**Hand-over note: basic rack power strip**

The customer fits out small network rooms and needs a plain way to feed ten low-power devices from one wall socket. Today their installers leave household strips loose on the rack floor, where cords get pulled and switches get kicked. They want a basic power strip, one rack unit high, and would take 20,000 a year.

**Use**
- Ten NEMA 5-15R sockets, 120 V, on a 15 A circuit. The devices draw up to 10 A together, all day.
- Straight moulded plugs up to 30 mm across must fit in all ten at once.
- An overload must cut the power. Resetting is by finger, from outside, and nothing may let a passing hand switch the strip off.
- The wall socket is up to 3 m away along the cord, which ends in a NEMA 5-15P plug.
- Dry rooms, 0 to 40 °C.

**Fit**
- 19 inch rack to EIA-310: 482.6 mm wide, hole columns 465.1 mm apart, 450 mm clear between the posts, at most 43.65 mm high.
- No more than 65 mm behind the posts' front, because cable trays run there.
- One technician fits and removes it from the socket side with a screwdriver, holding it in one hand, so 2.5 kg at most with its cord.

**Safety**
- Pull on the cord: 156 N. Push on a plug: 150 N.
- Plug withdrawal force: 13 to 67 N.
- Earth connects before the live parts. All metal that can be touched is earthed, with under 0.1 ohm to the plug's earth pin.
- No mains or earth joint may rely on solder alone.

**Price**
They compare us with cheap imports. We need a factory cost of about 20 dollars, cord included.

The designer's answer:

**What the rack and the plugs demand**

The rack fixes the outside. The body must pass between posts 450 mm apart and stay under 43.65 mm, paint included. I draw it 43.1 mm high, within 0.3 mm either way; two coats of 0.07 mm bring it to 43.24 mm. Drawn at 43.5 mm it would keep only 0.01 mm under the limit, less than folding and paint vary.

Two loads matter. A plug pushes one socket inwards with 150 N, and the cord pulls outwards with 156 N. The cord leaves near one end, 190 mm from the middle, and the posts' holes are 232.55 mm out, so the nearer ear takes 156 × 422.55 / 465.1 = 142 N.

**Five double outlets in a row**

Ready-made wall duplexes have mounting yokes about 106 mm long. Five need 530 mm, which does not fit. Ten single sockets would fit, but with three poles each they need 30 joints to the wiring. Five purpose-made doubles need 15, and five screws, so the cost aim decides for them.

Each double has its sockets 38.9 mm apart, and the doubles repeat every 72 mm. Sockets of neighbouring doubles are therefore 33.1 mm apart, enough for the 30 mm plug. The row leaves one end free for the breaker and the cord.

**A steel case for one rack unit**

An aluminium extrusion would be lighter, but its ten windows need a second operation. A die pierces them in steel sheet along with everything else. The 2.5 kg limit leaves room for steel, so the case is 1.2 mm galvanised DX51D, powder coated.

The chassis is the outlet face with two flanges and two end walls; a channel-shaped cover closes the back. If the cover simply lapped outside a straight chassis, the chassis would shrink to 40.2 mm and leave 1.15 mm of flat between the 33.5 mm high windows and the bends. Instead the flanges step inwards behind the outlets. The cover lies flush and the flat stays 2.6 mm.

The laps have 0.25 mm of play on each side, of which paint takes 0.14 mm. Countersunk M3 screws run into drawn, tapped collars: 1.2 mm of sheet plus 0.8 mm of collar gives four turns of thread.

The ears are separate 1.5 mm DC01 angles. They lie level with the outlet face, whose end edges are already used up by the end walls. One symmetric ear serves both ends. With the legs outside the 444 mm case, the body is 447 mm wide, and flush screws let it pass the posts.

**Keeping a pushed plug from bending the panel**

Each outlet hangs on one screw between its two windows. The web there narrows to 10.4 mm, or 7.0 mm beside the screw hole, over a 33.5 mm span. Taken as a straight 7.0 mm strip with fixed ends and a central push, it would see 150 × 33.5 / 8 = 628 Nmm on a section of 1.68 mm³, about 370 MPa. I do not trust this sheet to stand that.

So each outlet body has two legs reaching back, and the flanges have flaps that fold down onto them. A plug pushes 19.45 mm off centre, so the body pivots on its far end, 35.8 mm out, and the legs' near edges take 150 × 55.25 / 41.8 / 2, about 100 N each. At 2.7 mm from the flange's middle, a 12 mm wide flap sees 100 × 2.7 / 2.88 = 94 MPa. The flaps take most of the push; I estimate 90 to 160 MPa left in the web.

**Contacts that grip and an earth that arrives first**

The outlet body and its back are moulded in flame-retardant polycarbonate. Live and neutral use the same 0.8 mm brass contact, turned round, which saves a die. It has two clips on a spine and a tail.

I estimate 16 N on each blade leaf. The longer leaf bends over 17.6 mm on a section of 1.28 mm³, so it sees 16 × 17.6 / 1.28 = 220 MPa, which calls for hard-rolled strip. Two blades have four gripped faces: 4 × 16 × 0.3 = 19 N. The earth pin adds 2 × 11 × 0.3 = 7 N, so a plug should hold with about 26 N.

The earth clip grips 6 mm behind the face and the blade clips 7.5 mm behind it. With the plug's longer pin, earth makes first and breaks last.

**Three wires through fifteen eyes**

Linking the outlets with insulated leads would take 12 leads and 24 ends. Instead, three bare tinned copper wires run straight through closed eyes in the contacts' tails and are soldered there. If a joint fails, the wire is still captive.

Each wire is 2.4 mm thick, 4.52 mm² in section, and carries 3.3 A/mm² at 15 A. At 10 A, live and neutral together lose about 0.2 W, so the wires call for no vents.

**Breaker, cord and earth**

A fuse would need a spare. A rocker breaker can be knocked off. I buy a 15 A thermal breaker with a push-to-reset button, which a hand can only push in. Right-angle push-on terminals keep its wiring shallow.

The cord set is bought too: 3.7 m of 14 AWG with a moulded plug. A snap-in bushing clamps the jacket, and the flats of its hole stop it turning.

The cord's earth has its own nut on a stud in the chassis. Further leads go to the earth bus and to a stud in the cover, whose laps are painted. The outlet screws also tie each earth contact to the panel, and the ears are bonded through their screws. Threads, screw seats and the earth point are masked from paint.

**Processes at 20,000 a year**

- Sheet parts and contacts come from progressive dies. The chassis is then folded on a brake, with round-ended reliefs at its corners.
- Outlet bodies and backs are injection moulded with a straight pull, so they have draft and no undercuts. The back is welded on ultrasonically.
- Bus wire is straightened and cut from coil, then tinned.

**Assembly from the outlets outwards**

1. Clinch the earth stud into the chassis and weld the other to the cover, before painting.
2. Drop the contacts into each body and weld on its back.
3. Set five outlets in a jig, thread the buses and solder them in the open.
4. Lower the chassis over the row; its mouth is 36.2 mm between collars and a body is 35.6 mm. Fit the outlet screws and fold the flaps.
5. Fit the breaker, feed in the cord, connect the leads and press in the bushing.
6. Connect the cover's lead, then screw on cover and ears. Test polarity, earth and insulation.

**Check against the brief**

- Ten sockets, 30 mm plugs: met, with 33.1 mm at the closest pair. Larger power adapters will block a neighbour.
- Rack fit: width met at 482.6 mm, columns 465.1 mm apart, 447 mm between the posts before paint. Height met at 43.24 mm with paint. Folded to its upper limit and with coats as thick as 0.1 mm, a case is 43.1 + 0.3 + 0.2 = 43.6 mm high. Painted trial cases are to be measured before release, to see that folding and paint keep to these limits.
- Depth behind the posts' front: met, 57 − 1.5 = 55.5 mm of the 65 mm allowed.
- Mass: met by estimate, about 1.8 kg with 0.5 kg of cord and leads.
- 10 A all day at up to 40 °C: the strip is rated 12 A continuous at up to 45 °C; breaker holding and temperature rise to be tested.
- Overload cut-off, finger reset, no accidental switching off: met by the bought breaker.
- Cord reach of 3 m: met, 3.7 m.
- Cord pull: to be tested. The ends of the nearest corner reliefs may reach about 320 MPa and yield locally. That stays open: before release, the reliefs' 1.2 mm wide round ends must grow, or the sheet get thicker, until the sum stays below yield.
- Plug push: to be tested.
- Withdrawal force: to be tested; estimate 26 N.
- Earth first: met.
- Earth path: to be tested. The cord's earth core is about 0.03 ohm, which leaves 0.07 ohm for the joints.
- No joint on solder alone: met; buses are threaded, leads wrapped or crimped.
- Insulation: to be tested. Live eyes come within about 3.3 mm of the earthed flaps, so solder must not leave spikes.
- Dry rooms: met; nothing is sealed.
- Removal from the socket side with a screwdriver: met; the ears' slots for the rack screws face that side.
- Factory cost: not costed; parts, cord set and assembly time have yet to be added up against the 20 dollars. The five doubles, the shared line contact, the single ear and the die-pierced case serve it.

design.py (build123d, millimetres) builds the pieces and their assembly, and ends with product, the parts list, where each made piece names the folder of its shop programs. Its other words: bodies: what moves as one, the first standing still; joins: how the copies of a body hold; joints: a tree, each at 0 in the pose drawn; holds_by: the pair that keeps a setting, or hand, or load; cables: drawn only; order: each copy with the way it comes from, and how far; show: about six seconds of the product at work; stands: false if it is held, hung or bolted down; mounted: what a wall, door or bench holds; set: formed after fitting; yearly: how many are made in a year; spec: the ratings, loads, sizes and flows of such a product; tools: tool points with their payload.

FILE: design.py
"""1U basic rack power strip: 120 V, 15 A, five duplex NEMA 5-15R outlets, reset breaker, 3.7 m cord."""
from itertools import accumulate
from math import pi, radians, tan

from build123d import *


# Case: the outlet face lies at y = 0, the plain face at y = -DEPTH
LENGTH, HEIGHT, DEPTH = 444, 43.1, 57  # 43.24 high with its paint; folding may add 0.3 under the 43.65 of 1U
SHEET, SHEET_R, CORNER_GAP = 1.2, 1, 0.4
CORNER = SHEET + SHEET_R
FLANGE_L = LENGTH - 2 * (SHEET + CORNER_GAP)
SEAM_Y, JOGGLE_Y, JOGGLE_ANGLE = -33, -29.8, 25
LAP_PLAY, LAP_END = 0.25, -46  # the laps under the cover; two coats of paint take 0.14 of the play
LAP_Z = HEIGHT / 2 - SHEET - LAP_PLAY
END_ROOT_H = HEIGHT - 2 * (CORNER + SHEET)  # an end wall's bend between its reliefs
RELIEF_L = CORNER + SHEET / 2
COVER_SCREWS = [(-73, -40), (107, -40)]
SPARE_D, SPARE_HOLES = 2.5, [(x, z) for x in (-215.5, 215.5) for z in (-11, 11)]
SCREW_D, SCREW_PITCH, SCREW_L, SCREW_HOLE, SCREW_HEAD = 3, 0.5, 5, 3.4, 5.5
SINK_D, SINK_HOLE = 6.3, 4.6  # to ISO 15065, for a flush head
COLLAR_H = 0.8  # drawn, and tapped with a forming tap: four turns of thread

# Ears, to EIA-310 (rack 19, 1U)
RACK_W, RACK_HOLES_W, RACK_HOLE_PITCH = 482.6, 465.1, 31.75 / 2
EAR_T, EAR_R, EAR_LEG, EAR_CORNER = 1.5, 0.8, 33, 3
EAR_W = (RACK_W - LENGTH) / 2
SLOT_X, SLOT_L, SLOT_W = (RACK_HOLES_W - LENGTH) / 2, 13, 7
EAR_SCREWS = [(y, z) for y in (-11, -26) for z in (-11, 11)]  # flush, to pass the posts

# Along the outlet face
OUTLET_X, OUTLET_PITCH, OUTLET_COUNT = 120, 72, 5
OUTLET_XS = [OUTLET_X - OUTLET_PITCH * i for i in range(OUTLET_COUNT)]
# Between the cover's screws the laps' edges are folded down hard on the outlets' legs; these flaps take a plug's push off the windows' webs
LEG_W, FLAP_Y, FLAP_Z, FLAP_GAP = 12, -37.5, 15.5, 2  # a leg's width; a flap's bearing face, its tip, and the slit at each end
FLAPS = [((OUTLET_XS[a] + OUTLET_XS[b]) / 2, LEG_W + (b - a) * OUTLET_PITCH) for a, b in ((0, 0), (1, 2), (3, 4))]  # x, length
FLAP_ROOT = FLAP_Y + SHEET_R + SHEET / 2
FLAP_END = FLAP_Y + SHEET_R - pi / 2 * (SHEET_R + SHEET / 2) - (LAP_Z - CORNER - FLAP_Z)  # the tip while it lies flat
BREAKER_X, BUSHING_X = 167.5, 190
STUD_AT, STUD_D, STUD_L = (202, 12), 4, 16  # the clinch needs 7.2 to the bushing's hole
BOND_AT, BOND_L, BOND_FLANGE, BOND_FLANGE_H = (205, 11), 12, 5.5, 0.8  # the stud inside the cover

# Duplex outlet, with slots to NEMA WD 6, 5-15R: x toward the earth holes, z out of the face, 0 at the shoulder
FACE_PITCH, FACE_D, FACE_FLATS, FACE_H, FACE_EDGE, FACE_PLAY = 38.9, 33, 28, SHEET + 3.3, 0.8, 0.25
FACE_XS = (-FACE_PITCH / 2, FACE_PITCH / 2)
BLADE_X, BLADE_Y, PIN_OFFSET = -3.2, 6.35, 11.9
PIN_X = BLADE_X + PIN_OFFSET
BLADE_SLOTS = [(BLADE_Y, 7), (-BLADE_Y, 8.7)]  # y and length: live, neutral
BLADE_SLOT_W, PIN_HOLE = 2.2, 5.3
RAMP_W, RAMP_DEPTH = 2.4, 0.8
CENTRE_L = 25  # the outlet's screw runs through the body into the earth strap, and bonds this to the case

# The outlet behind the panel
BODY_L, BODY_W, BODY_R, FLOOR = 71.6, 35.6, 3, -21
HOLD_PLAY, SEAT_PLAY = 0.1, 0.2  # a contact's play along the plug's way, and to each side
COLLAPSE = 0.4  # the back is drawn as it lies before welding, on an energy director that melts down by this much
RIM, LEG_END = FLOOR - HOLD_PLAY, FLAP_Y + SHEET
BACK_Z = RIM - COLLAPSE
WALL, FACE_WALL, DRAFT, ROOT_R, POCKET_R = 2, 1.6, 1, 0.5, 0.4
RIB, RIB_DRAFT, BOSS_D, BORE_D = 1.5, 0.5, 7.5, 3.7
LIP_T, LIP_H, LIP_L, LIP_PITCH, LIP_PLAY = 1.2, 2, 10, 28, 0.15
LEAD_IN = 0.7

# Contacts and buses
LINE_T, EARTH_T, BRASS_R, PUNCH_R = 0.8, 1, 0.8, 0.4
BLADE_CLIP_W, PIN_CLIP_W, FLARE_H = 12, 7, 3
KNEE_Z, BLADE_THROAT_Z, PIN_THROAT_Z = FLOOR + 8.8, FACE_H - 7.5, FACE_H - 6  # earth makes first and breaks last
CLIP_ROOT, CLIP_THROAT, CLIP_TIP = 1.7, 0.5, 2.3  # half widths: a blade of 1.5 spreads the throat of 0.25, with 16 N and 225 MPa; two of 1.4 hold 18 N
PIN_ROOT, PIN_THROAT, PIN_TIP = 3.5, 2.3, 3.7  # a pin of 4.75 spreads the throat of 3.65, with 11 N and 175 MPa
BLADE_ROOM, PIN_ROOM = CLIP_TIP + 1.4, PIN_TIP + 1.55  # half widths of the pockets, whose walls stop a leaf's tip at 300 MPa, short of yield
POCKET_L, STOP_PITCH, STOP_END = BLADE_CLIP_W + 2 * SEAT_PLAY, 6, -2
SPINE_Y, SPINE_Z, SPINE_H, NOTCH_W = BLADE_Y + CLIP_ROOT, FLOOR + 2.2, 5.6, LINE_T + 0.2
STRAP_W, STRAP_Z, PAD_D = 3.2, FLOOR + EARTH_T / 2, 8
LINE_TAIL_X, EARTH_TAIL_X, EARTH_TAIL_Z, TAIL_W = 29, -16.5, FLOOR - 3, 5.6
BUS_D, BUS_Y, BUS_Z, EYE_D = 2.4, 12.4, FLOOR - 10, 2.6
BUS_L = OUTLET_XS[0] - OUTLET_XS[-1] + 10
TAILS = [(BLADE_X + LINE_TAIL_X, BUS_Y), (BLADE_X - LINE_TAIL_X, -BUS_Y), (EARTH_TAIL_X, 0)]  # live, neutral, earth

# Breaker and cord bushing: z out of the panel, 0 on its outer face
NECK_D, NECK_FLATS, NECK_H, RING_D = 11, 10, 3.5, 16.5
BUTTON_D, BUTTON_H, BUTTON_L, BUTTON_STROKE = 7, 4.5, 12, 4
BREAKER_W, BREAKER_H, BREAKER_L = 14, 29, 30
TAB_W, TAB_T, TAB_L, TAB_Y = 6.3, 0.8, 9, 9  # 6.3 quick-connect
FLAG_L, FLAG_Z = 12, -7
BUSHING_HEAD = [(23, 20.5, 2.5), (21, 18.5, 6.5)]  # across, flats, height
BUSHING_D, BUSHING_FLATS, BUSHING_L, PANEL_PLAY = 19, 16.8, 11, 0.2  # for a hole of 19.2 x 17, which the paint makes snug
BARB, BARB_Z, BARB_L, PINCH = 0.7, -SHEET - 0.2, 9, 2  # it catches behind the painted panel
WASHER_T, LUG_T, LUG_D, LUG_HOLE, LUG_L, LUG_BARREL, NUT_AF, NUT_H = 0.5, 0.8, 8, 4.3, 15, 4.4, 7, 3.2

# Cord, and plug to NEMA WD 6, 5-15P: its face at z = 0, pins along +z
CORD_D, CORE_D = 9, 3.2
PLUG_SECTIONS = [(0, 26, 15), (-8, 26, 15), (-22, 18, 15), (-26, 18, 15), (-29, 23, 16), (-31, 23, 16)]  # z, width, height
PLUG_L, SLEEVE_D, PLUG_BLADE_Y = 42, 13, 0.8  # 5 of face all round the blades
PLUG_PIN_Y = PLUG_BLADE_Y + PIN_OFFSET
PLUG_RIB = [(0, 12.5, PLUG_PIN_Y), (-8, 12.5, PLUG_PIN_Y), (-24, 7, 3)]  # z, half its foot, the middle of its crest

# Centre lines of the bent pieces
MID, LAP_MID = (HEIGHT - SHEET) / 2, LAP_Z - SHEET / 2
FLANGE = [(-SHEET / 2, MID), (JOGGLE_Y, MID), (JOGGLE_Y - (MID - LAP_MID) / tan(radians(JOGGLE_ANGLE)), LAP_MID), (LAP_END, LAP_MID)]
CHASSIS_LINE = [(y, -z) for y, z in FLANGE[::-1]] + FLANGE
FLAP_LINE = [(FLAP_ROOT, LAP_MID), (FLAP_Y - SHEET / 2, LAP_MID), (FLAP_Y - SHEET / 2, FLAP_Z)]
END_WALL = [((LENGTH - SHEET) / 2, -SHEET / 2), ((LENGTH - SHEET) / 2, -DEPTH)]
END_LINE = [(-x, y) for x, y in END_WALL[::-1]] + END_WALL
COVER_LINE = [(SEAM_Y, -MID), (SHEET / 2 - DEPTH, -MID), (SHEET / 2 - DEPTH, MID), (SEAM_Y, MID)]
EAR_LINE = [(EAR_T / 2, -EAR_LEG), (EAR_T / 2, -EAR_T / 2), (EAR_W, -EAR_T / 2)]
BLADE_LEAF = [(CLIP_ROOT, FLOOR + LINE_T / 2), (CLIP_THROAT, BLADE_THROAT_Z), (CLIP_TIP, BLADE_THROAT_Z + FLARE_H)]
BLADE_CLIP_LINE = [(BLADE_Y - y, z) for y, z in BLADE_LEAF[::-1]] + [(BLADE_Y + y, z) for y, z in (BLADE_LEAF[0], (CLIP_ROOT, KNEE_Z), *BLADE_LEAF[1:])]
SPINE_LINE = [(FACE_XS[0] - BLADE_CLIP_W / 2, SPINE_Y), (LINE_TAIL_X, SPINE_Y), (LINE_TAIL_X, BUS_Y + TAIL_W / 2)]
PIN_LEAF = [(PIN_ROOT, STRAP_Z), (PIN_THROAT, PIN_THROAT_Z), (PIN_TIP, PIN_THROAT_Z + FLARE_H)]
PIN_CLIP_LINE = [(-y, z) for y, z in PIN_LEAF[::-1]] + PIN_LEAF
STRAP_LINE = [(EARTH_TAIL_X, EARTH_TAIL_Z), (EARTH_TAIL_X, STRAP_Z), (FACE_XS[1] + PIN_X + PIN_CLIP_W / 2, STRAP_Z)]

# Where the countersunk screws sit, with z out of the metal
COVER_SEATS = [Location(Plane((x, y, s * HEIGHT / 2), z_dir=(0, 0, s))) for s in (1, -1) for x, y in COVER_SCREWS]
EAR_SEATS = [Location(Plane((EAR_T, y, z), z_dir=(1, 0, 0))) for y, z in EAR_SCREWS]
STANDING, HANGING = (Align.CENTER, Align.CENTER, Align.MIN), (Align.CENTER, Align.CENTER, Align.MAX)


def bent(line, t, r):
    """Section of bent sheet of thickness t about a centre line, with inside radius r."""
    with BuildSketch() as section:
        with BuildLine():
            FilletPolyline(*line, radius=r + t / 2)
        trace(line_width=t)
    return section.sketch


def corners(piece, t):
    """The corners of a stamped outline: straight edges as long as the sheet is thick."""
    return piece.edges().filter_by(GeomType.LINE).filter_by(lambda edge: abs(edge.length - t) < 0.001)


def edges_at(piece, z):
    return piece.edges().filter_by_position(Axis.Z, z - 0.01, z + 0.01)


def flatted(d, flats, turn=0):
    """A circle with two flats, above and below unless turned."""
    with BuildSketch() as outline:
        Circle(d / 2)
        Rectangle(d + 1, flats, rotation=turn, mode=Mode.INTERSECT)
        fillet(outline.vertices().filter_by(lambda v: abs(v.X * v.Y) > 0.1), 1)
    return outline.sketch


def outlet_face(grow=0):
    return flatted(FACE_D + 2 * grow, FACE_FLATS + 2 * grow, 90)


def tail(top):
    """A contact's tail from the height top down, with a closed eye for the bus wire."""
    with BuildSketch() as eye, Locations((0, BUS_Z)):
        Rectangle(TAIL_W, top - BUS_Z, align=(Align.CENTER, Align.MIN))
        Circle(TAIL_W / 2)
        Circle(EYE_D / 2, mode=Mode.SUBTRACT)
    return eye.sketch


def flap_slot(length):
    """What is punched out of a lap round a flat flap."""
    with BuildSketch() as slot, Locations((0, FLAP_ROOT)):
        RectangleRounded(length + 2 * FLAP_GAP, FLAP_ROOT - LAP_END + SHEET, PUNCH_R, align=(Align.CENTER, Align.MAX))
        Rectangle(length, FLAP_ROOT - FLAP_END, align=(Align.CENTER, Align.MAX), mode=Mode.SUBTRACT)
    return slot.sketch


def make_chassis(flaps_folded=True):
    tapped = [Plane((x, y, s * (LAP_Z - SHEET)), z_dir=(0, 0, -s)) for x, y in COVER_SCREWS for s in (-1, 1)]
    tapped += [Plane((s * (LENGTH / 2 - SHEET), y, z), z_dir=(-s, 0, 0)) for y, z in EAR_SCREWS for s in (-1, 1)]
    with BuildPart() as chassis:
        # Outlet face with its joggled flanges, relieved at the corners
        with BuildSketch(Plane.YZ):
            add(bent(CHASSIS_LINE, SHEET, SHEET_R))
        extrude(amount=FLANGE_L / 2, both=True)
        fillet(corners(chassis, SHEET), SHEET)
        with BuildSketch(Plane.XZ), GridLocations(LENGTH, 0, 2, 1):
            Rectangle(2 * CORNER, END_ROOT_H + SHEET)
            with GridLocations(0, END_ROOT_H + SHEET, 1, 2):
                SlotOverall(2 * RELIEF_L, SHEET)
        extrude(amount=SHEET, mode=Mode.SUBTRACT)
        # End walls
        with BuildSketch():
            add(bent(END_LINE, SHEET, SHEET_R))
        extrude(amount=END_ROOT_H / 2, both=True)
        with BuildSketch(Plane.YZ.offset(-LENGTH / 2), Plane.YZ.offset(LENGTH / 2 - SHEET)) as wall:
            with Locations((-CORNER, 0)):
                Rectangle(DEPTH - CORNER, HEIGHT, align=(Align.MAX, Align.CENTER))
            fillet(wall.vertices().group_by(Axis.X)[0], CORNER)
        extrude(amount=SHEET)
        # Windows; their flats keep outlets, breaker and bushing from turning
        with BuildSketch(Plane.XZ), Locations(*[(x, 0) for x in OUTLET_XS]):
            Circle(SCREW_HOLE / 2)
            with GridLocations(FACE_PITCH, 0, 2, 1):
                add(outlet_face(FACE_PLAY))
        extrude(amount=SHEET, mode=Mode.SUBTRACT)
        with BuildSketch(Plane.XZ):
            with Locations((BREAKER_X, 0)):
                add(flatted(NECK_D + 2 * PANEL_PLAY, NECK_FLATS + 2 * PANEL_PLAY))
            with Locations((BUSHING_X, 0)):
                add(flatted(BUSHING_D + PANEL_PLAY, BUSHING_FLATS + PANEL_PLAY))
            with Locations(STUD_AT):
                Circle(STUD_D / 2)
            with Locations(*SPARE_HOLES):
                Circle(SPARE_D / 2)
        extrude(amount=SHEET, mode=Mode.SUBTRACT)
        with Locations(*tapped):
            Cylinder((SCREW_D + SHEET) / 2, COLLAR_H, align=STANDING)
            Cylinder(SCREW_D / 2, 2 * SHEET, mode=Mode.SUBTRACT)
        # Flaps
        for x, length in FLAPS:
            with BuildSketch(), Locations((x, 0)):
                add(flap_slot(length))
            extrude(amount=LAP_Z, both=True, mode=Mode.SUBTRACT)
            if flaps_folded:
                with Locations((x, FLAP_ROOT, 0)):
                    Box(length, FLAP_ROOT - FLAP_END, HEIGHT, align=(Align.CENTER, Align.MAX, Align.CENTER), mode=Mode.SUBTRACT)
                with BuildSketch(Plane.YZ.offset(x)):
                    add(bent(FLAP_LINE, SHEET, SHEET_R))
                    mirror(about=Plane.XZ)
                extrude(amount=length / 2, both=True)
    return chassis.part


def make_cover():
    with BuildPart() as cover:
        with BuildSketch(Plane.YZ):
            add(bent(COVER_LINE, SHEET, SHEET_R))
        extrude(amount=FLANGE_L / 2, both=True)
        fillet(corners(cover, SHEET), SHEET_R)
        with Locations(*COVER_SEATS):
            CounterSinkHole(SINK_HOLE / 2, SINK_D / 2, SHEET, 90)
    return cover.part


def make_rack_ear():
    with BuildPart() as ear:
        with BuildSketch():
            add(bent(EAR_LINE, EAR_T, EAR_R))
        extrude(amount=HEIGHT / 2, both=True)
        fillet(corners(ear, EAR_T), EAR_CORNER)
        with BuildSketch(Plane.XZ), Locations((SLOT_X, 0)), GridLocations(0, RACK_HOLE_PITCH, 1, 3):
            SlotOverall(SLOT_L, SLOT_W)
        extrude(amount=EAR_T, mode=Mode.SUBTRACT)
        with Locations(*EAR_SEATS):
            CounterSinkHole(SINK_HOLE / 2, SINK_D / 2, EAR_T, 90)
    return ear.part


def pocket_block():
    """Outline of the walls round one socket's blade clips, with two arms beside its earth clip."""
    with BuildSketch() as block:
        with Locations((BLADE_X, 0)):
            RectangleRounded(POCKET_L + 2 * RIB, 2 * (BLADE_Y + BLADE_ROOM + RIB), RIB + ROOT_R)
        Rectangle(PIN_X + WALL, 2 * (PIN_ROOM + RIB), align=(Align.MIN, Align.CENTER))
        with Locations((PIN_X - PIN_CLIP_W / 2 - SEAT_PLAY, 0)):
            RectangleRounded(2 * PIN_CLIP_W, 2 * PIN_ROOM, ROOT_R, align=(Align.MIN, Align.CENTER), mode=Mode.SUBTRACT)
    return block.sketch


def notch(width, top, funnel):
    """A drafted notch in the ribs, from its funnel at the floor up to the height top."""
    neck = width / 2 + (top - FLOOR - funnel) * tan(radians(RIB_DRAFT))
    side = [(neck + funnel / 2, FLOOR), (neck, FLOOR + funnel), (width / 2, top)]
    with BuildSketch() as outline:
        Polygon(*side, *[(-y, z) for y, z in side[::-1]], align=None)
    return outline.sketch


def make_outlet_body():
    ceiling, blades = Plane.XY.offset(FACE_H - WALL), [(x + BLADE_X, 0) for x in FACE_XS]
    with BuildPart() as body:
        with BuildSketch(Plane.XY.offset(RIM)):
            RectangleRounded(BODY_L, BODY_W, BODY_R)
        extrude(amount=-RIM, taper=DRAFT)
        with BuildSketch(), GridLocations(FACE_PITCH, 0, 2, 1):
            add(outlet_face())
        extrude(amount=FACE_H, taper=DRAFT)
        fillet(edges_at(body, FACE_H), FACE_EDGE)
        # Hollow from the back, with two legs that reach the chassis's flaps
        with BuildSketch(Plane.XY.offset(RIM)):
            RectangleRounded(BODY_L - 2 * WALL, BODY_W - 2 * WALL, BODY_R - WALL)
        extrude(amount=-RIM - WALL, taper=DRAFT, mode=Mode.SUBTRACT)
        with BuildSketch(Plane.XY.offset(RIM)), GridLocations(0, BODY_W - WALL, 1, 2):
            Rectangle(LEG_W, WALL)
        extrude(amount=LEG_END - RIM, taper=RIB_DRAFT)
        # The screw's boss on its rib
        with BuildSketch(Plane.XY.offset(-WALL)):
            Circle(BOSS_D / 2)
            Rectangle(RIB, BODY_W - WALL)
        extrude(amount=FLOOR + WALL, taper=RIB_DRAFT)
        fillet(edges_at(body, -WALL), ROOT_R)
        with BuildSketch():
            Circle(BORE_D / 2)
        extrude(amount=FLOOR, taper=RIB_DRAFT, mode=Mode.SUBTRACT)
        # Each face is cored out, and has a pocket for each clip, with two stops for the inner leaves
        with BuildSketch(Plane.XY.offset(-WALL - ROOT_R)), GridLocations(FACE_PITCH, 0, 2, 1):
            add(outlet_face(-FACE_WALL))
        extrude(amount=FACE_H + ROOT_R, taper=DRAFT, mode=Mode.SUBTRACT)
        with BuildSketch(ceiling), GridLocations(FACE_PITCH, 0, 2, 1):
            add(pocket_block())
        extrude(amount=FLOOR - FACE_H + WALL, taper=RIB_DRAFT)
        with BuildSketch(ceiling), Locations(*blades), GridLocations(0, BLADE_Y + BLADE_ROOM + RIB / 2, 1, 2):
            RectangleRounded(POCKET_L, BLADE_Y + BLADE_ROOM - RIB / 2, ROOT_R)
        extrude(amount=FLOOR - FACE_H + WALL, taper=-RIB_DRAFT, mode=Mode.SUBTRACT)
        fillet(body.edges(Select.LAST).group_by(Axis.Z)[-1], POCKET_R)
        with BuildSketch(ceiling), Locations(*blades), GridLocations(STOP_PITCH, 0, 2, 1):
            Rectangle(RIB, 2 * (BLADE_Y - BLADE_ROOM))
        extrude(amount=STOP_END - FACE_H + WALL, taper=RIB_DRAFT)
        # Notches on both sides of each clip set the spines and the strap, and hold them down
        with BuildSketch(Plane.YZ):
            with GridLocations(2 * SPINE_Y, 0, 2, 1):
                add(notch(NOTCH_W, SPINE_Z + SPINE_H, 2 * LEAD_IN))
            add(notch(STRAP_W + 2 * SEAT_PLAY, FLOOR + EARTH_T, EARTH_T / 2))
        extrude(amount=BODY_L / 2 - 2 * WALL, both=True, mode=Mode.SUBTRACT)
        with Locations((0, 0, FLOOR)):
            Cylinder(PAD_D / 2 + 2 * SEAT_PLAY, EARTH_T, align=STANDING, mode=Mode.SUBTRACT)
        # Earth holes, and blade slots with their ramps
        with BuildSketch(Plane.XY.offset(FACE_H)), GridLocations(FACE_PITCH, 0, 2, 1):
            with Locations((PIN_X, 0)):
                Circle(PIN_HOLE / 2)
                Rectangle(PIN_HOLE / 2, PIN_HOLE, align=(Align.MIN, Align.CENTER))
            for y, length in BLADE_SLOTS:
                with Locations((BLADE_X, y)):
                    Rectangle(length, BLADE_SLOT_W)
        extrude(amount=-WALL, mode=Mode.SUBTRACT)
        for x in FACE_XS:
            for y, length in BLADE_SLOTS:
                for z, wider in ((FACE_H - RAMP_DEPTH, 0), (FACE_H, 2 * RAMP_W)):
                    with BuildSketch(Plane((x + BLADE_X, y, z))):
                        Rectangle(length + wider, BLADE_SLOT_W + wider)
                loft(ruled=True, mode=Mode.SUBTRACT)
    return body.part

def make_outlet_back():
    """Lid of the outlet body, set by its lips and ultrasonically welded on"""
    inset = 2 * (WALL + LIP_PLAY) + LIP_T
    inside = Plane.XY.offset(BACK_Z)
    with BuildPart() as back:
        with BuildSketch(inside):
            RectangleRounded(BODY_L, BODY_W, BODY_R)
        extrude(amount=-WALL, taper=DRAFT)
        with BuildSketch(inside):
            with GridLocations(BODY_L - inset, 0, 2, 1):
                SlotOverall(LIP_L, LIP_T, rotation=90)
            with GridLocations(LIP_PITCH, BODY_W - inset, 2, 2):
                SlotOverall(LIP_L, LIP_T)
        extrude(amount=LIP_H, taper=3 * DRAFT)
        # Energy director: its apex meets the middle of the body's flat rim
        with BuildSketch(inside, mode=Mode.PRIVATE) as seam:
            RectangleRounded(BODY_L - WALL, BODY_W - WALL, BODY_R - WALL / 2)
        with BuildSketch(Plane.YZ), Locations(((BODY_W - WALL) / 2, BACK_Z)):
            Polygon((-COLLAPSE, 0), (COLLAPSE, 0), (0, COLLAPSE), align=None)
        sweep(path=seam.sketch.wire())
        # Ways for the legs, the strap's collar and the tails, the last with funnels
        with Locations((0, 0, BACK_Z)):
            with GridLocations(0, BODY_W - WALL, 1, 2):
                Box(LEG_W + 2 * SEAT_PLAY, WALL + 2 * SEAT_PLAY, 2 * WALL, mode=Mode.SUBTRACT)
            Hole((SCREW_D + EARTH_T) / 2 + 2 * SEAT_PLAY)
        with BuildSketch(inside):
            with Locations(*TAILS[:2]):
                RectangleRounded(LINE_T + 2 * SEAT_PLAY, TAIL_W + 2 * SEAT_PLAY, PUNCH_R)
            with Locations(TAILS[2]):
                RectangleRounded(EARTH_T + 2 * SEAT_PLAY, TAIL_W + 2 * SEAT_PLAY, PUNCH_R)
        extrude(amount=-WALL, mode=Mode.SUBTRACT)
        chamfer(back.edges(Select.LAST).group_by(Axis.Z)[-1], LEAD_IN)
    return back.part


def make_line_contact():
    """Two blade clips on a spine, for live or, turned round, for neutral"""
    with BuildPart() as contact:
        with BuildSketch(*[Plane.YZ.offset(x) for x in FACE_XS]):
            add(bent(BLADE_CLIP_LINE, LINE_T, BRASS_R))
        extrude(amount=BLADE_CLIP_W / 2, both=True)
        with BuildSketch(Plane.XY.offset(SPINE_Z)):
            add(bent(SPINE_LINE, LINE_T, BRASS_R))
        extrude(amount=SPINE_H)
        with BuildSketch(Plane.YZ.offset(LINE_TAIL_X)), Locations((BUS_Y, 0)):
            add(tail(SPINE_Z))
        extrude(amount=LINE_T / 2, both=True)
        fillet(corners(contact, LINE_T), PUNCH_R)
    return contact.part


def make_earth_contact():
    """Two pin clips on a strap, whose tapped collar takes the outlet's screw"""
    with BuildPart() as contact:
        with BuildSketch(*[Plane.YZ.offset(x + PIN_X) for x in FACE_XS]):
            add(bent(PIN_CLIP_LINE, EARTH_T, BRASS_R))
        extrude(amount=PIN_CLIP_W / 2, both=True)
        with BuildSketch(Plane.XZ):
            add(bent(STRAP_LINE, EARTH_T, BRASS_R))
        extrude(amount=STRAP_W / 2, both=True)
        with BuildSketch(Plane.YZ.offset(EARTH_TAIL_X)):
            add(tail(EARTH_TAIL_Z))
        extrude(amount=EARTH_T / 2, both=True)
        fillet(corners(contact, EARTH_T), PUNCH_R)
        with Locations((0, 0, FLOOR)):
            Cylinder(PAD_D / 2, EARTH_T, align=STANDING)
            Cylinder((SCREW_D + EARTH_T) / 2, COLLAR_H, align=HANGING)
            Cylinder(SCREW_D / 2, 2 * EARTH_T, mode=Mode.SUBTRACT)
    return contact.part


def make_bus_wire():
    """3.3 A a square millimetre at 15 A"""
    with BuildPart() as wire:
        with BuildSketch(Plane.YZ):
            Circle(BUS_D / 2)
        extrude(amount=BUS_L / 2, both=True)
    return wire.part


# Bought parts
def cross_recess(z, across, depth):
    with BuildPart() as recess:
        for plane in (Plane.XZ, Plane.YZ):
            with BuildSketch(plane):
                Polygon((-across / 2, z), (-across / 6, z - depth), (across / 6, z - depth), (across / 2, z), align=None)
            extrude(amount=across / 9, both=True)
    return recess.part


def make_case_screw():
    rim = (SCREW_HEAD - SINK_D) / 2  # where the head's cone leaves the countersink
    with BuildPart() as screw:
        Cylinder(SCREW_D / 2, SCREW_L, align=HANGING)
        Cylinder(SCREW_HEAD / 2, -rim, align=HANGING)
        with Locations((0, 0, rim)):
            Cone(SINK_HOLE / 2, SCREW_HEAD / 2, (SCREW_HEAD - SINK_HOLE) / 2, align=HANGING)
        add(cross_recess(0, 3, 1.4), mode=Mode.SUBTRACT)
    return screw.part


def make_outlet_screw(head_d=5.6, head_h=2.4):
    with BuildPart() as screw:
        Cylinder(SCREW_D / 2, CENTRE_L, align=HANGING)
        Cylinder(head_d / 2, head_h, align=STANDING)
        fillet(screw.edges().sort_by(Axis.Z)[-1], head_h / 2)
        add(cross_recess(head_h, 3, 1.6), mode=Mode.SUBTRACT)
    return screw.part


def make_breaker():
    with BuildPart() as breaker:
        with BuildSketch(Plane.XY.offset(-SHEET)):
            RectangleRounded(BREAKER_W, BREAKER_H, 1.5)
        extrude(amount=-BREAKER_L)
        with BuildSketch(Plane.XY.offset(-SHEET)):
            add(flatted(NECK_D, NECK_FLATS))
        extrude(amount=SHEET + NECK_H)
        with Locations((0, 0, BUTTON_H)):
            Hole(BUTTON_D / 2 + 0.1, BUTTON_L)
    return breaker.part


def make_reset_button():
    with BuildPart() as button:
        with Locations((0, 0, BUTTON_H)):
            Cylinder(BUTTON_D / 2, BUTTON_L, align=HANGING)
        fillet(button.edges().sort_by(Axis.Z)[-1], 0.5)
    return button.part


def make_breaker_tab():
    with BuildPart() as tab:
        Box(TAB_W, TAB_T, TAB_L, align=HANGING)
    return tab.part


def make_breaker_nut():
    with BuildPart() as nut:
        Cylinder(RING_D / 2, NECK_H, align=STANDING)
        chamfer(nut.edges().sort_by(Axis.Z)[-1], 0.8)
        Hole(NECK_D / 2)
        with PolarLocations(RING_D / 2, 2, 65):
            Box(1.6, 1.6, NECK_H, align=STANDING, mode=Mode.SUBTRACT)
    return nut.part


def make_flag_terminal():
    """Insulated right-angle receptacle, tight on a 6.3 tab"""
    with BuildPart() as flag:
        Box(9.5, 4.6, TAB_L + 2, align=HANGING)
        with BuildSketch(Plane.YZ), Locations((0, FLAG_Z)):
            Circle(LUG_BARREL / 2)
        extrude(amount=FLAG_L)
        Box(TAB_W - 0.04, TAB_T - 0.04, TAB_L, align=HANGING, mode=Mode.SUBTRACT)
    return flag.part


def make_cord_bushing():
    with BuildPart() as bushing:
        for d, flats, h in BUSHING_HEAD:
            with BuildSketch():
                add(flatted(d, flats))
            extrude(amount=h)
        fillet(bushing.edges().group_by(Axis.Z)[-1], 0.6)
        # Shank with two barbed arms, rooted at its tip and free of the head
        with BuildSketch():
            add(flatted(BUSHING_D, BUSHING_FLATS))
        extrude(amount=-BUSHING_L)
        with BuildSketch(Plane.XZ), Locations((0, BARB_Z)):
            Trapezoid(BUSHING_D + 2 * BARB, BARB_L + BARB_Z, 78, rotation=180, align=(Align.CENTER, Align.MIN))
        extrude(amount=2.5, both=True)
        with GridLocations(BUSHING_D - 4, 0, 2, 1):
            Box(2 * BARB, BUSHING_FLATS, BARB_L, align=HANGING, mode=Mode.SUBTRACT)
        with GridLocations(BUSHING_D, 0, 2, 1):
            Box(4, BUSHING_FLATS, SHEET / 2, align=HANGING, mode=Mode.SUBTRACT)
        Hole(CORD_D / 2)
        # The tooth of its hinged jaw, which the panel holds shut on the cord
        with BuildSketch(Plane.YZ), Locations((CORD_D / 2, -SHEET)):
            Circle(PINCH)
        extrude(amount=CORD_D / 2, both=True)
    return bushing.part


def make_earth_stud():
    with BuildPart() as stud:
        Cylinder(STUD_D / 2, STUD_L, align=STANDING)
        chamfer(stud.edges().sort_by(Axis.Z)[-1], 0.5)
    return stud.part


def make_cover_stud():
    with BuildPart() as stud:
        Cylinder(STUD_D / 2, BOND_L, align=STANDING)
        Cylinder(BOND_FLANGE / 2, BOND_FLANGE_H, align=STANDING)
    return stud.part


def make_toothed_washer():
    with BuildPart() as washer:
        with BuildSketch():
            Circle(LUG_D / 2)
            Circle(LUG_HOLE / 2, mode=Mode.SUBTRACT)
            with PolarLocations(LUG_D / 2, 8):
                Rectangle(2, 1, mode=Mode.SUBTRACT)
        extrude(amount=WASHER_T)
    return washer.part


def make_ring_lug():
    with BuildPart() as lug:
        with BuildSketch():
            Circle(LUG_D / 2)
            Rectangle(LUG_L, LUG_BARREL - 1, align=(Align.MIN, Align.CENTER))
            Circle(LUG_HOLE / 2, mode=Mode.SUBTRACT)
        extrude(amount=LUG_T)
        with BuildSketch(Plane.YZ.offset(LUG_L)), Locations((0, (LUG_BARREL + LUG_T) / 2)):
            Circle(LUG_BARREL / 2)
        extrude(amount=LUG_D - LUG_L)
    return lug.part


def make_earth_nut():
    with BuildPart() as nut:
        with BuildSketch():
            RegularPolygon(NUT_AF / 2, 6, major_radius=False)
            Circle(STUD_D / 2, mode=Mode.SUBTRACT)
        extrude(amount=NUT_H)
    return nut.part


def make_plug_body():
    grip_end = PLUG_SECTIONS[-1][0]
    with BuildPart() as plug:
        for z, w, h in PLUG_SECTIONS:
            with BuildSketch(Plane.XY.offset(z)):
                RectangleRounded(w, h, 2.5)
        loft(ruled=True)
        with BuildSketch(Plane.XY.offset(grip_end)):
            Circle(SLEEVE_D / 2)
        extrude(amount=-PLUG_L - grip_end, taper=5)
        # A rib under the body carries the earth pin
        for z, foot, crest in PLUG_RIB:
            with BuildSketch(Plane.XY.offset(z)):
                with BuildLine():
                    arc = CenterArc((0, crest), 4.5, 40, 100)
                    Polyline(arc @ 1, (-foot, crest / 2.5), (0, -5), (foot, crest / 2.5), arc @ 0)
                make_face()
        loft(ruled=True)
    return plug.part


def make_plug_blade():
    """NEMA 5-15P blade"""
    with BuildPart() as blade:
        with BuildSketch(Plane.YZ) as outline:
            Rectangle(6.35, 17, align=(Align.CENTER, Align.MIN))
            fillet(outline.vertices().group_by(Axis.Y)[-1], 2.5)
            with Locations((0, 11.8)):
                Circle(1.6, mode=Mode.SUBTRACT)
        extrude(amount=1.5 / 2, both=True)
    return blade.part


def make_plug_pin():
    """NEMA 5-15P earth pin"""
    with BuildPart() as pin:
        Cylinder(4.75 / 2, 21, align=STANDING)
        fillet(pin.edges().sort_by(Axis.Z)[-1], 2)
    return pin.part


def on_panel(x, y=0, z=0):
    """A place on the outlet face, with z out of it."""
    return CASE * Location(Plane((x, y, z), x_dir=(-1, 0, 0), z_dir=(0, 1, 0)))


CASE = Pos(0, 0, HEIGHT / 2)
EARS = [CASE * Rot(0, turn, 0) * Pos(LENGTH / 2, 0, 0) for turn in (0, 180)]
OUTLETS = [on_panel(x, -SHEET) for x in OUTLET_XS]
BUSES = [on_panel(sum(OUTLET_XS) / OUTLET_COUNT, -SHEET) * Pos(x, y, BUS_Z) for x, y in TAILS]
BREAKER, BUSHING = on_panel(BREAKER_X), on_panel(BUSHING_X)
TABS = [BREAKER * Rot(0, 0, turn) * Pos(0, TAB_Y, -SHEET - BREAKER_L) for turn in (0, 180)]  # load, line
STUD = on_panel(STUD_AT[0], 0, STUD_AT[1]) * Rot(0, 180, 0)
BOND = on_panel(BOND_AT[0], SHEET - DEPTH, BOND_AT[1])
# On the chassis's stud the cord's earth lies on bare metal under its own nut, then the leads to the bus and to the cover
STACK = [STUD * Pos(0, 0, z) for z in accumulate((SHEET, WASHER_T, LUG_T, NUT_H, LUG_T, LUG_T, WASHER_T))]
STACK += [BOND * Pos(0, 0, z) for z in accumulate((BOND_FLANGE_H, NUT_H, LUG_T, WASHER_T))]
WASHERS, NUTS = [STACK[i] for i in (0, 5, 9)], [STACK[i] for i in (2, 6, 7, 10)]
LUGS = [STACK[i] * Rot(0, 0, turn) for i, turn in ((1, -40), (3, 175), (4, -75), (8, 0))]
PLUG = Pos(160.5, 176, 21.9) * Rot(0, 0, 10) * Rot(-125, 0, 0) * Rot(0, 0, 33)


def end(place, at, way):
    """A cable's end at a point of a placed piece, and the way that it runs there."""
    start, ahead = (place * Pos(at)).position, (place * Pos(Vector(at) + Vector(way))).position
    return ["case", list(start), list(ahead - start)]


def run(first, points, last):
    """A cable from one end to the other, smoothly through the points."""
    spots = [Vector(p) for p in (first[1], *points, last[1])]
    return [first, *[["case", list(p), list((b - a).normalized())] for a, p, b in zip(spots, spots[1:], spots[2:])], last]


def names(piece, first, last):
    return [f"{piece}-{i}" for i in range(first, last + 1)]


COIL = [
    (207, 30, 17), (233, 52, 13), (282, 73, 13), (348, 107, 16), (395, 84, 25), (431, 46, 37), (445, 0, 36), (422, -32, 23), (382, -42, 9), (340, -16, 5),
    (314, 38, 13), (316, 86, 34), (347, 145, 33), (396, 177, 20), (438, 151, 9), (462, 89, 5), (466, 35, 10), (435, -13, 18), (386, -31, 25), (328, -20, 28),
    (292, 25, 30), (297, 91, 26), (336, 141, 23), (394, 151, 23), (442, 110, 25), (458, 48, 26), (438, -3, 27), (389, -21, 29), (333, -11, 31),
    (300, 31, 34), (310, 99, 30), (372, 145, 17), (426, 130, 11), (448, 76, 8), (436, 22, 5), (394, -11, 7), (337, -15, 17),
    (296, 28, 21), (317, 93, 25), (371, 114, 26), (428, 94, 25), (447, 44, 20), (424, -4, 16), (366, -33, 15), (321, -13, 12),
    (288, 46, 13), (321, 86, 17), (368, 100, 30), (421, 78, 29), (435, 31, 24), (401, -11, 21), (343, -8, 19),
    (301, 42, 7), (326, 104, 5), (376, 133, 8), (420, 116, 11), (437, 68, 14), (407, 19, 24), (353, -6, 37), (299, -3, 46), (246, 22, 51), (201, 63, 55), (176, 106, 56)]
TIE = [(289, 66, 39), (295, 52, 40), (305, 50, 35), (307, 50, 8), (300, 50, 1), (283, 52, 11), (283, 52, 30), (295, 54, 40), (290, 67, 41)]
JACKET_END = -BUSHING_L - 6
LUG_MOUTH, FLAG_MOUTH = (LUG_L, 0, (LUG_BARREL + LUG_T) / 2), (FLAG_L, 0, FLAG_Z)
BUS_JOINT = (12 - BUS_L / 2, 0, -BUS_D / 2)  # a lead ends here, where it is wrapped round its bus and soldered
POLES = ("Live", "Neutral", "Earth")
BLACK_COAT, OUTLET_BLACK = "#2b2e35 paint", "#26262a plastic"
CORD_SET = "cord set SJT 3 x 14 AWG, 3.7 m, with moulded NEMA 5-15P mains plug 125 V 15 A"
BREAKER_UNIT = "thermal circuit breaker, push to reset, 15 A 125 V, M11 neck, 6.3 tabs"

if __name__ == "__main__":
    body, back, line_contact, earth_contact = make_outlet_body(), make_outlet_back(), make_line_contact(), make_earth_contact()
    ear, bus, case_screw, outlet_screw = make_rack_ear(), make_bus_wire(), make_case_screw(), make_outlet_screw()
    assembly = Compound(children=[
        CASE * make_chassis(),  # Chassis-1
        CASE * make_cover(),  # Cover-1
        *[at * ear for at in EARS],  # Rack ear
        *[CASE * seat * case_screw for seat in COVER_SEATS],  # Case screw
        *[at * seat * case_screw for at in EARS for seat in EAR_SEATS],  # Case screw
        *[at * body for at in OUTLETS],  # Outlet body
        *[at * back for at in OUTLETS],  # Outlet back
        *[at * Pos(BLADE_X, 0, 0) * line_contact for at in OUTLETS],  # Live contact
        *[at * Pos(BLADE_X, 0, 0) * Rot(0, 0, 180) * line_contact for at in OUTLETS],  # Neutral contact
        *[at * earth_contact for at in OUTLETS],  # Earth contact
        *[on_panel(x) * outlet_screw for x in OUTLET_XS],  # Outlet screw
        BUSES[0] * bus,  # Live bus-1
        BUSES[1] * bus,  # Neutral bus-1
        BUSES[2] * bus,  # Earth bus-1
        BREAKER * make_breaker(),  # Breaker-1
        BREAKER * make_reset_button(),  # Reset button-1
        *[at * make_breaker_tab() for at in TABS],  # Breaker tab
        BREAKER * make_breaker_nut(),  # Breaker nut-1
        *[at * make_flag_terminal() for at in TABS],  # Flag terminal
        BUSHING * make_cord_bushing(),  # Cord bushing-1
        STUD * make_earth_stud(),  # Earth stud-1
        BOND * make_cover_stud(),  # Cover stud-1
        *[at * make_ring_lug() for at in LUGS],  # Earth lug
        *[at * make_toothed_washer() for at in WASHERS],  # Toothed washer
        *[at * make_earth_nut() for at in NUTS],  # Earth nut
        PLUG * make_plug_body(),  # Plug body-1
        *[PLUG * Pos(x, PLUG_BLADE_Y, 0) * make_plug_blade() for x in (-BLADE_Y, BLADE_Y)],  # Plug blade
        PLUG * Pos(0, PLUG_PIN_Y, 0) * make_plug_pin(),  # Plug earth pin-1
    ])

product = {
    "name": "1U basic rack power strip, 120 V 15 A",
    "yearly": 20000,
    "pieces": {
        "Chassis": {"folder": "chassis", "material": "galvanised steel DX51D", "finish": BLACK_COAT, "set": True},
        "Cover": {"folder": "cover", "material": "galvanised steel DX51D", "finish": BLACK_COAT},
        "Rack ear": {"folder": "rack_ear", "material": "steel DC01", "finish": BLACK_COAT},
        "Outlet body": {"folder": "outlet_body", "material": "PC V0", "finish": OUTLET_BLACK},
        "Outlet back": {"folder": "outlet_back", "material": "PC V0", "finish": OUTLET_BLACK},
        "Live contact": {"folder": "line_contact", "material": "brass C260", "finish": "tin"},
        "Neutral contact": {"folder": "line_contact", "material": "brass C260", "finish": "tin"},
        "Earth contact": {"folder": "earth_contact", "material": "brass C260", "finish": "tin"},
        **{f"{pole} bus": {"folder": "bus_wire", "material": "copper", "finish": "tin"} for pole in POLES},
        "Case screw": {"bought": "countersunk cross-recess screw M3x5, undercut head, black zinc, nylon lock patch", "material": "steel", "finish": "blackened steel",
                       "threads": [{"male": True, "d": SCREW_D, "pitch": SCREW_PITCH, "from": [0, 0, -1], "to": [0, 0, -SCREW_L]}]},
        "Outlet screw": {"bought": f"ISO7045 M3x{CENTRE_L}"},
        "Breaker": {"bought": BREAKER_UNIT, "material": "bakelite", "finish": "black plastic", "grams": 16,
                    "threads": [{"male": True, "d": NECK_D, "pitch": 1, "from": [0, 0, -SHEET], "to": [0, 0, NECK_H]}]},
        "Reset button": {"bought": BREAKER_UNIT, "material": "PA6 V0", "finish": "white plastic"},
        "Breaker tab": {"bought": BREAKER_UNIT, "material": "brass", "finish": "brass"},
        "Breaker nut": {"bought": "round panel nut M11x1", "material": "PA6", "finish": "black plastic",
                        "threads": [{"male": False, "d": NECK_D, "pitch": 1, "from": [0, 0, 0], "to": [0, 0, NECK_H]}]},
        "Flag terminal": {"bought": "insulated flag push-on terminal 6.3 x 0.8, 14 AWG", "material": "brass", "finish": "blue plastic", "grams": 1.5},  # in a nylon sleeve
        "Cord bushing": {"bought": "snap-in strain relief bushing (grommet and clamp) for 9 mm cord", "material": "PA6 V0", "finish": "black plastic"},
        "Earth stud": {"bought": "STUD M4x16", "finish": "blackened steel"},  # zinc plated, with its flush head under the paint
        "Cover stud": {"bought": "weld stud ISO 13918 PT M4x12", "material": "mild steel", "finish": "copper",
                       "threads": [{"male": True, "d": STUD_D, "pitch": 0.7, "from": [0, 0, BOND_FLANGE_H], "to": [0, 0, BOND_L]}]},
        "Earth lug": {"bought": "crimp ring terminal M4, 14 AWG", "material": "copper", "finish": "tin"},
        "Toothed washer": {"bought": "toothed lock washer DIN 6797 A M4", "material": "spring steel", "finish": "zinc steel"},
        "Earth nut": {"bought": "ISO4032 M4"},
        "Plug body": {"bought": CORD_SET, "material": "PVC", "finish": "black plastic"},
        "Plug blade": {"bought": CORD_SET, "material": "brass", "finish": "brass"},
        "Plug earth pin": {"bought": CORD_SET, "material": "brass", "finish": "brass"},
    },
    "bodies": {"case": ["Chassis-1"], "button": ["Reset button-1"]},
    "joins": [
        ["Earth stud-1", "Chassis-1", "press"],  # self-clinching: the sheet flows into a groove under its ribbed head
        ["Cover stud-1", "Cover-1", "weld"],  # by capacitor discharge, which leaves the plain face unmarked
        ["Cord bushing-1", "Chassis-1", "snap"],
        *[["Chassis-1", outlet, "stake"] for outlet in names("Outlet body", 1, OUTLET_COUNT)],  # the flaps
        *[[f"Flag terminal-{i}", f"Breaker tab-{i}", "press"] for i in (1, 2)],  # pushed on by hand, held by rolled springs and a dimple
        *[[f"Outlet back-{i + 1}", f"Outlet body-{i + 1}", "weld"] for i in range(OUTLET_COUNT)],  # ultrasonic
        *[[f"{pole} bus-1", contact, "solder"] for pole in POLES for contact in names(f"{pole} contact", 1, OUTLET_COUNT)],  # threaded through the eyes first
    ],
    "joints": [{"name": "reset", "type": "slide", "on": "case", "moves": "button", "at": list(BREAKER.position), "axis": [0, 1, 0],
                "range": [0, BUTTON_STROKE], "holds_by": ["Reset button-1", "Breaker-1"]}],  # latched in and sprung out inside the breaker

    "cables": [
        # The three cores run on through the jacket to the plug's pins
        {"d": CORD_D, "finish": "#2a2e36 plastic", "through": [
            end(BUSHING, (0, 0, JACKET_END), (0, 0, 1)), *run(end(BUSHING, (0, 0, 7), (0, 0, 1)), COIL, end(PLUG, (0, 0, -PLUG_L), (0, 0, 1)))]},
        {"d": 1.2, "finish": "black plastic", "through": run(end(Pos(), (275, 75, 46), (1, -0.5, -0.5)), TIE, end(Pos(), (286, 76, 48), (-0.5, 1, 1)))},
        # Live core to the breaker, and the jumper on to the live bus
        {"d": CORE_D, "finish": "black plastic", "through": run(end(BUSHING, (0, -2, JACKET_END), (0, 0, -1)), [(193, -28, 16), (190, -38, 13)], end(TABS[1], FLAG_MOUTH, (-1, 0, 0)))},
        {"d": CORE_D, "finish": "black plastic", "through": run(end(TABS[0], FLAG_MOUTH, (1, 0, 0)), [(125, -46, 31), (96, -44, 33)], end(BUSES[0], BUS_JOINT, (0, 0, 1)))},
        # Neutral core
        {"d": CORE_D, "finish": "white plastic", "through": run(
            end(BUSHING, (1.8, 1, JACKET_END), (0, 0, -1)), [(185, -42, 21), (167, -51, 17), (148, -45, 11)], end(BUSES[1], BUS_JOINT, (0, 0, 1)))},
        # Earth core to the stud, under its own nut, and the lead on to the earth bus
        {"d": CORE_D, "finish": "green plastic", "through": run(
            end(BUSHING, (-1.8, 1, JACKET_END), (0, 0, -1)), [(196, -35, 23), (206, -40, 17), (213, -29, 11), (214, -14, 13)], end(LUGS[0], LUG_MOUTH, (-1, 0, 0)))},
        {"d": CORE_D, "finish": "green plastic", "through": run(
            end(LUGS[1], LUG_MOUTH, (1, 0, 0)), [(180, -20, 34), (179, -34, 27), (167, -41, 23), (139, -42, 22)], end(BUSES[2], BUS_JOINT, (0, 0, 1)))},
        # The cover's bonding lead, long enough to lay the cover beside the case
        {"d": CORE_D, "finish": "green plastic", "through": run(
            end(LUGS[2], LUG_MOUTH, (1, 0, 0)), [(206, -16, 9), (203, -32, 7), (196, -48, 9), (183, -51, 17), (180, -50, 28)], end(LUGS[3], LUG_MOUTH, (-1, 0, 0)))},
    ],
    "order": [
        # The outlets are built face down, set in a row in a jig, and threaded on the buses, which are soldered there
        *[step for i in range(1, OUTLET_COUNT + 1) for step in (
            {"group": f"outlet {i}", "steps": [
                {"put": [f"Outlet body-{i}"]},
                {"put": [f"{pole} contact-{i}" for pole in POLES], "from": [0, -1, 0], "travel": 40},
                {"put": [f"Outlet back-{i}"], "from": [0, -1, 0], "travel": 20}]},
            {"put": [f"@outlet {i}"], "from": [0, 1, 0], "travel": 45})],
        {"put": [f"{pole} bus-1" for pole in POLES], "from": [-1, 0, 0], "travel": BUS_L + OUTLET_PITCH},
        # The chassis drops over the row and is screwed on; then seaming jaws, which reach in at the open back, fold its flaps
        {"group": "chassis", "steps": [
            {"put": ["Chassis-1"]},
            {"put": ["Earth stud-1"], "from": [0, 1, 0], "travel": 20}]},  # before the chassis is painted
        {"put": ["@chassis"], "from": [0, 1, 0], "travel": 65},
        {"put": names("Outlet screw", 1, OUTLET_COUNT), "from": [0, 1, 0], "travel": 30},
        {"put": ["Breaker-1", "Reset button-1", *names("Breaker tab", 1, 2)], "from": [0, -1, 0], "travel": 70},
        {"put": ["Breaker nut-1"], "from": [0, 1, 0], "travel": 15},
        {"put": ["Plug body-1", *names("Plug blade", 1, 2), "Plug earth pin-1"], "from": [0, 0, 1], "travel": 30},
        *[{"put": [copy], "from": [0, -1, 0], "travel": 60} for copy in (
            "Toothed washer-1", "Earth lug-1", "Earth nut-1", "Earth lug-2", "Earth lug-3", "Toothed washer-2", "Earth nut-2")],
        {"put": names("Flag terminal", 1, 2), "from": [0, -1, 0], "travel": 30},
        {"put": ["Cord bushing-1"], "from": [0, 1, 0], "travel": 20},
        {"group": "cover", "steps": [
            {"put": ["Cover-1"]},
            *[{"put": [copy], "from": [0, 1, 0], "travel": 30} for copy in ("Cover stud-1", "Earth nut-3", "Earth lug-4", "Toothed washer-3", "Earth nut-4")]]},
        {"put": ["@cover"], "from": [0, -1, 0], "travel": 30},
        {"put": names("Case screw", 1, 2), "from": [0, 0, 1], "travel": 15},
        {"put": names("Case screw", 3, 4), "from": [0, 0, -1], "travel": 15},
        {"put": ["Rack ear-1"], "from": [1, 0, 0], "travel": 15},
        {"put": names("Case screw", 5, 8), "from": [1, 0, 0], "travel": 25},
        {"put": ["Rack ear-2"], "from": [-1, 0, 0], "travel": 15},
        {"put": names("Case screw", 9, 12), "from": [-1, 0, 0], "travel": 25},
    ],
    # An overload trips the breaker, and a finger resets it
    "show": [{"move": {"reset": BUTTON_STROKE}, "seconds": 1}, {"move": {"reset": 0}, "seconds": 2}] * 2,
    "stands": False, "mounted": ["Rack ear-1", "Rack ear-2"],
    "spec": {
        "size": [RACK_W, None, None], "volts": 120, "watts": 1440, "ip": 20, "celsius": [-5, 45],  # the watts are passed on to the loads
        "grams": 1800,  # with 500 of cord and leads
        "mates": [["Rack ear-1", "rack 19 1U"], ["Outlet body-1", "NEMA 5-15R"], ["Plug body-1", "NEMA 5-15P"]],
        "swap": {"pull": [0, 1, 0], "grip": "Rack ear-1", "tools": True},
        "amps": {"Live bus-1": 15, "Neutral bus-1": 15, "Live contact-1": 15, "Neutral contact-1": 15},
        "live": {copy: 120 for copy in ("Live bus-1", *names("Breaker tab", 1, 2), *names("Live contact", 1, OUTLET_COUNT))},
        # A plug pushed home, and a pull on the cord
        "loads": [{"on": "Outlet body-3", "newtons": 150, "way": [0, -1, 0], "at": [OUTLET_XS[2] + FACE_XS[1], FACE_H - SHEET, HEIGHT / 2]},
                  {"on": "Cord bushing-1", "newtons": 156, "way": [0, 1, 0]}],
    },
}
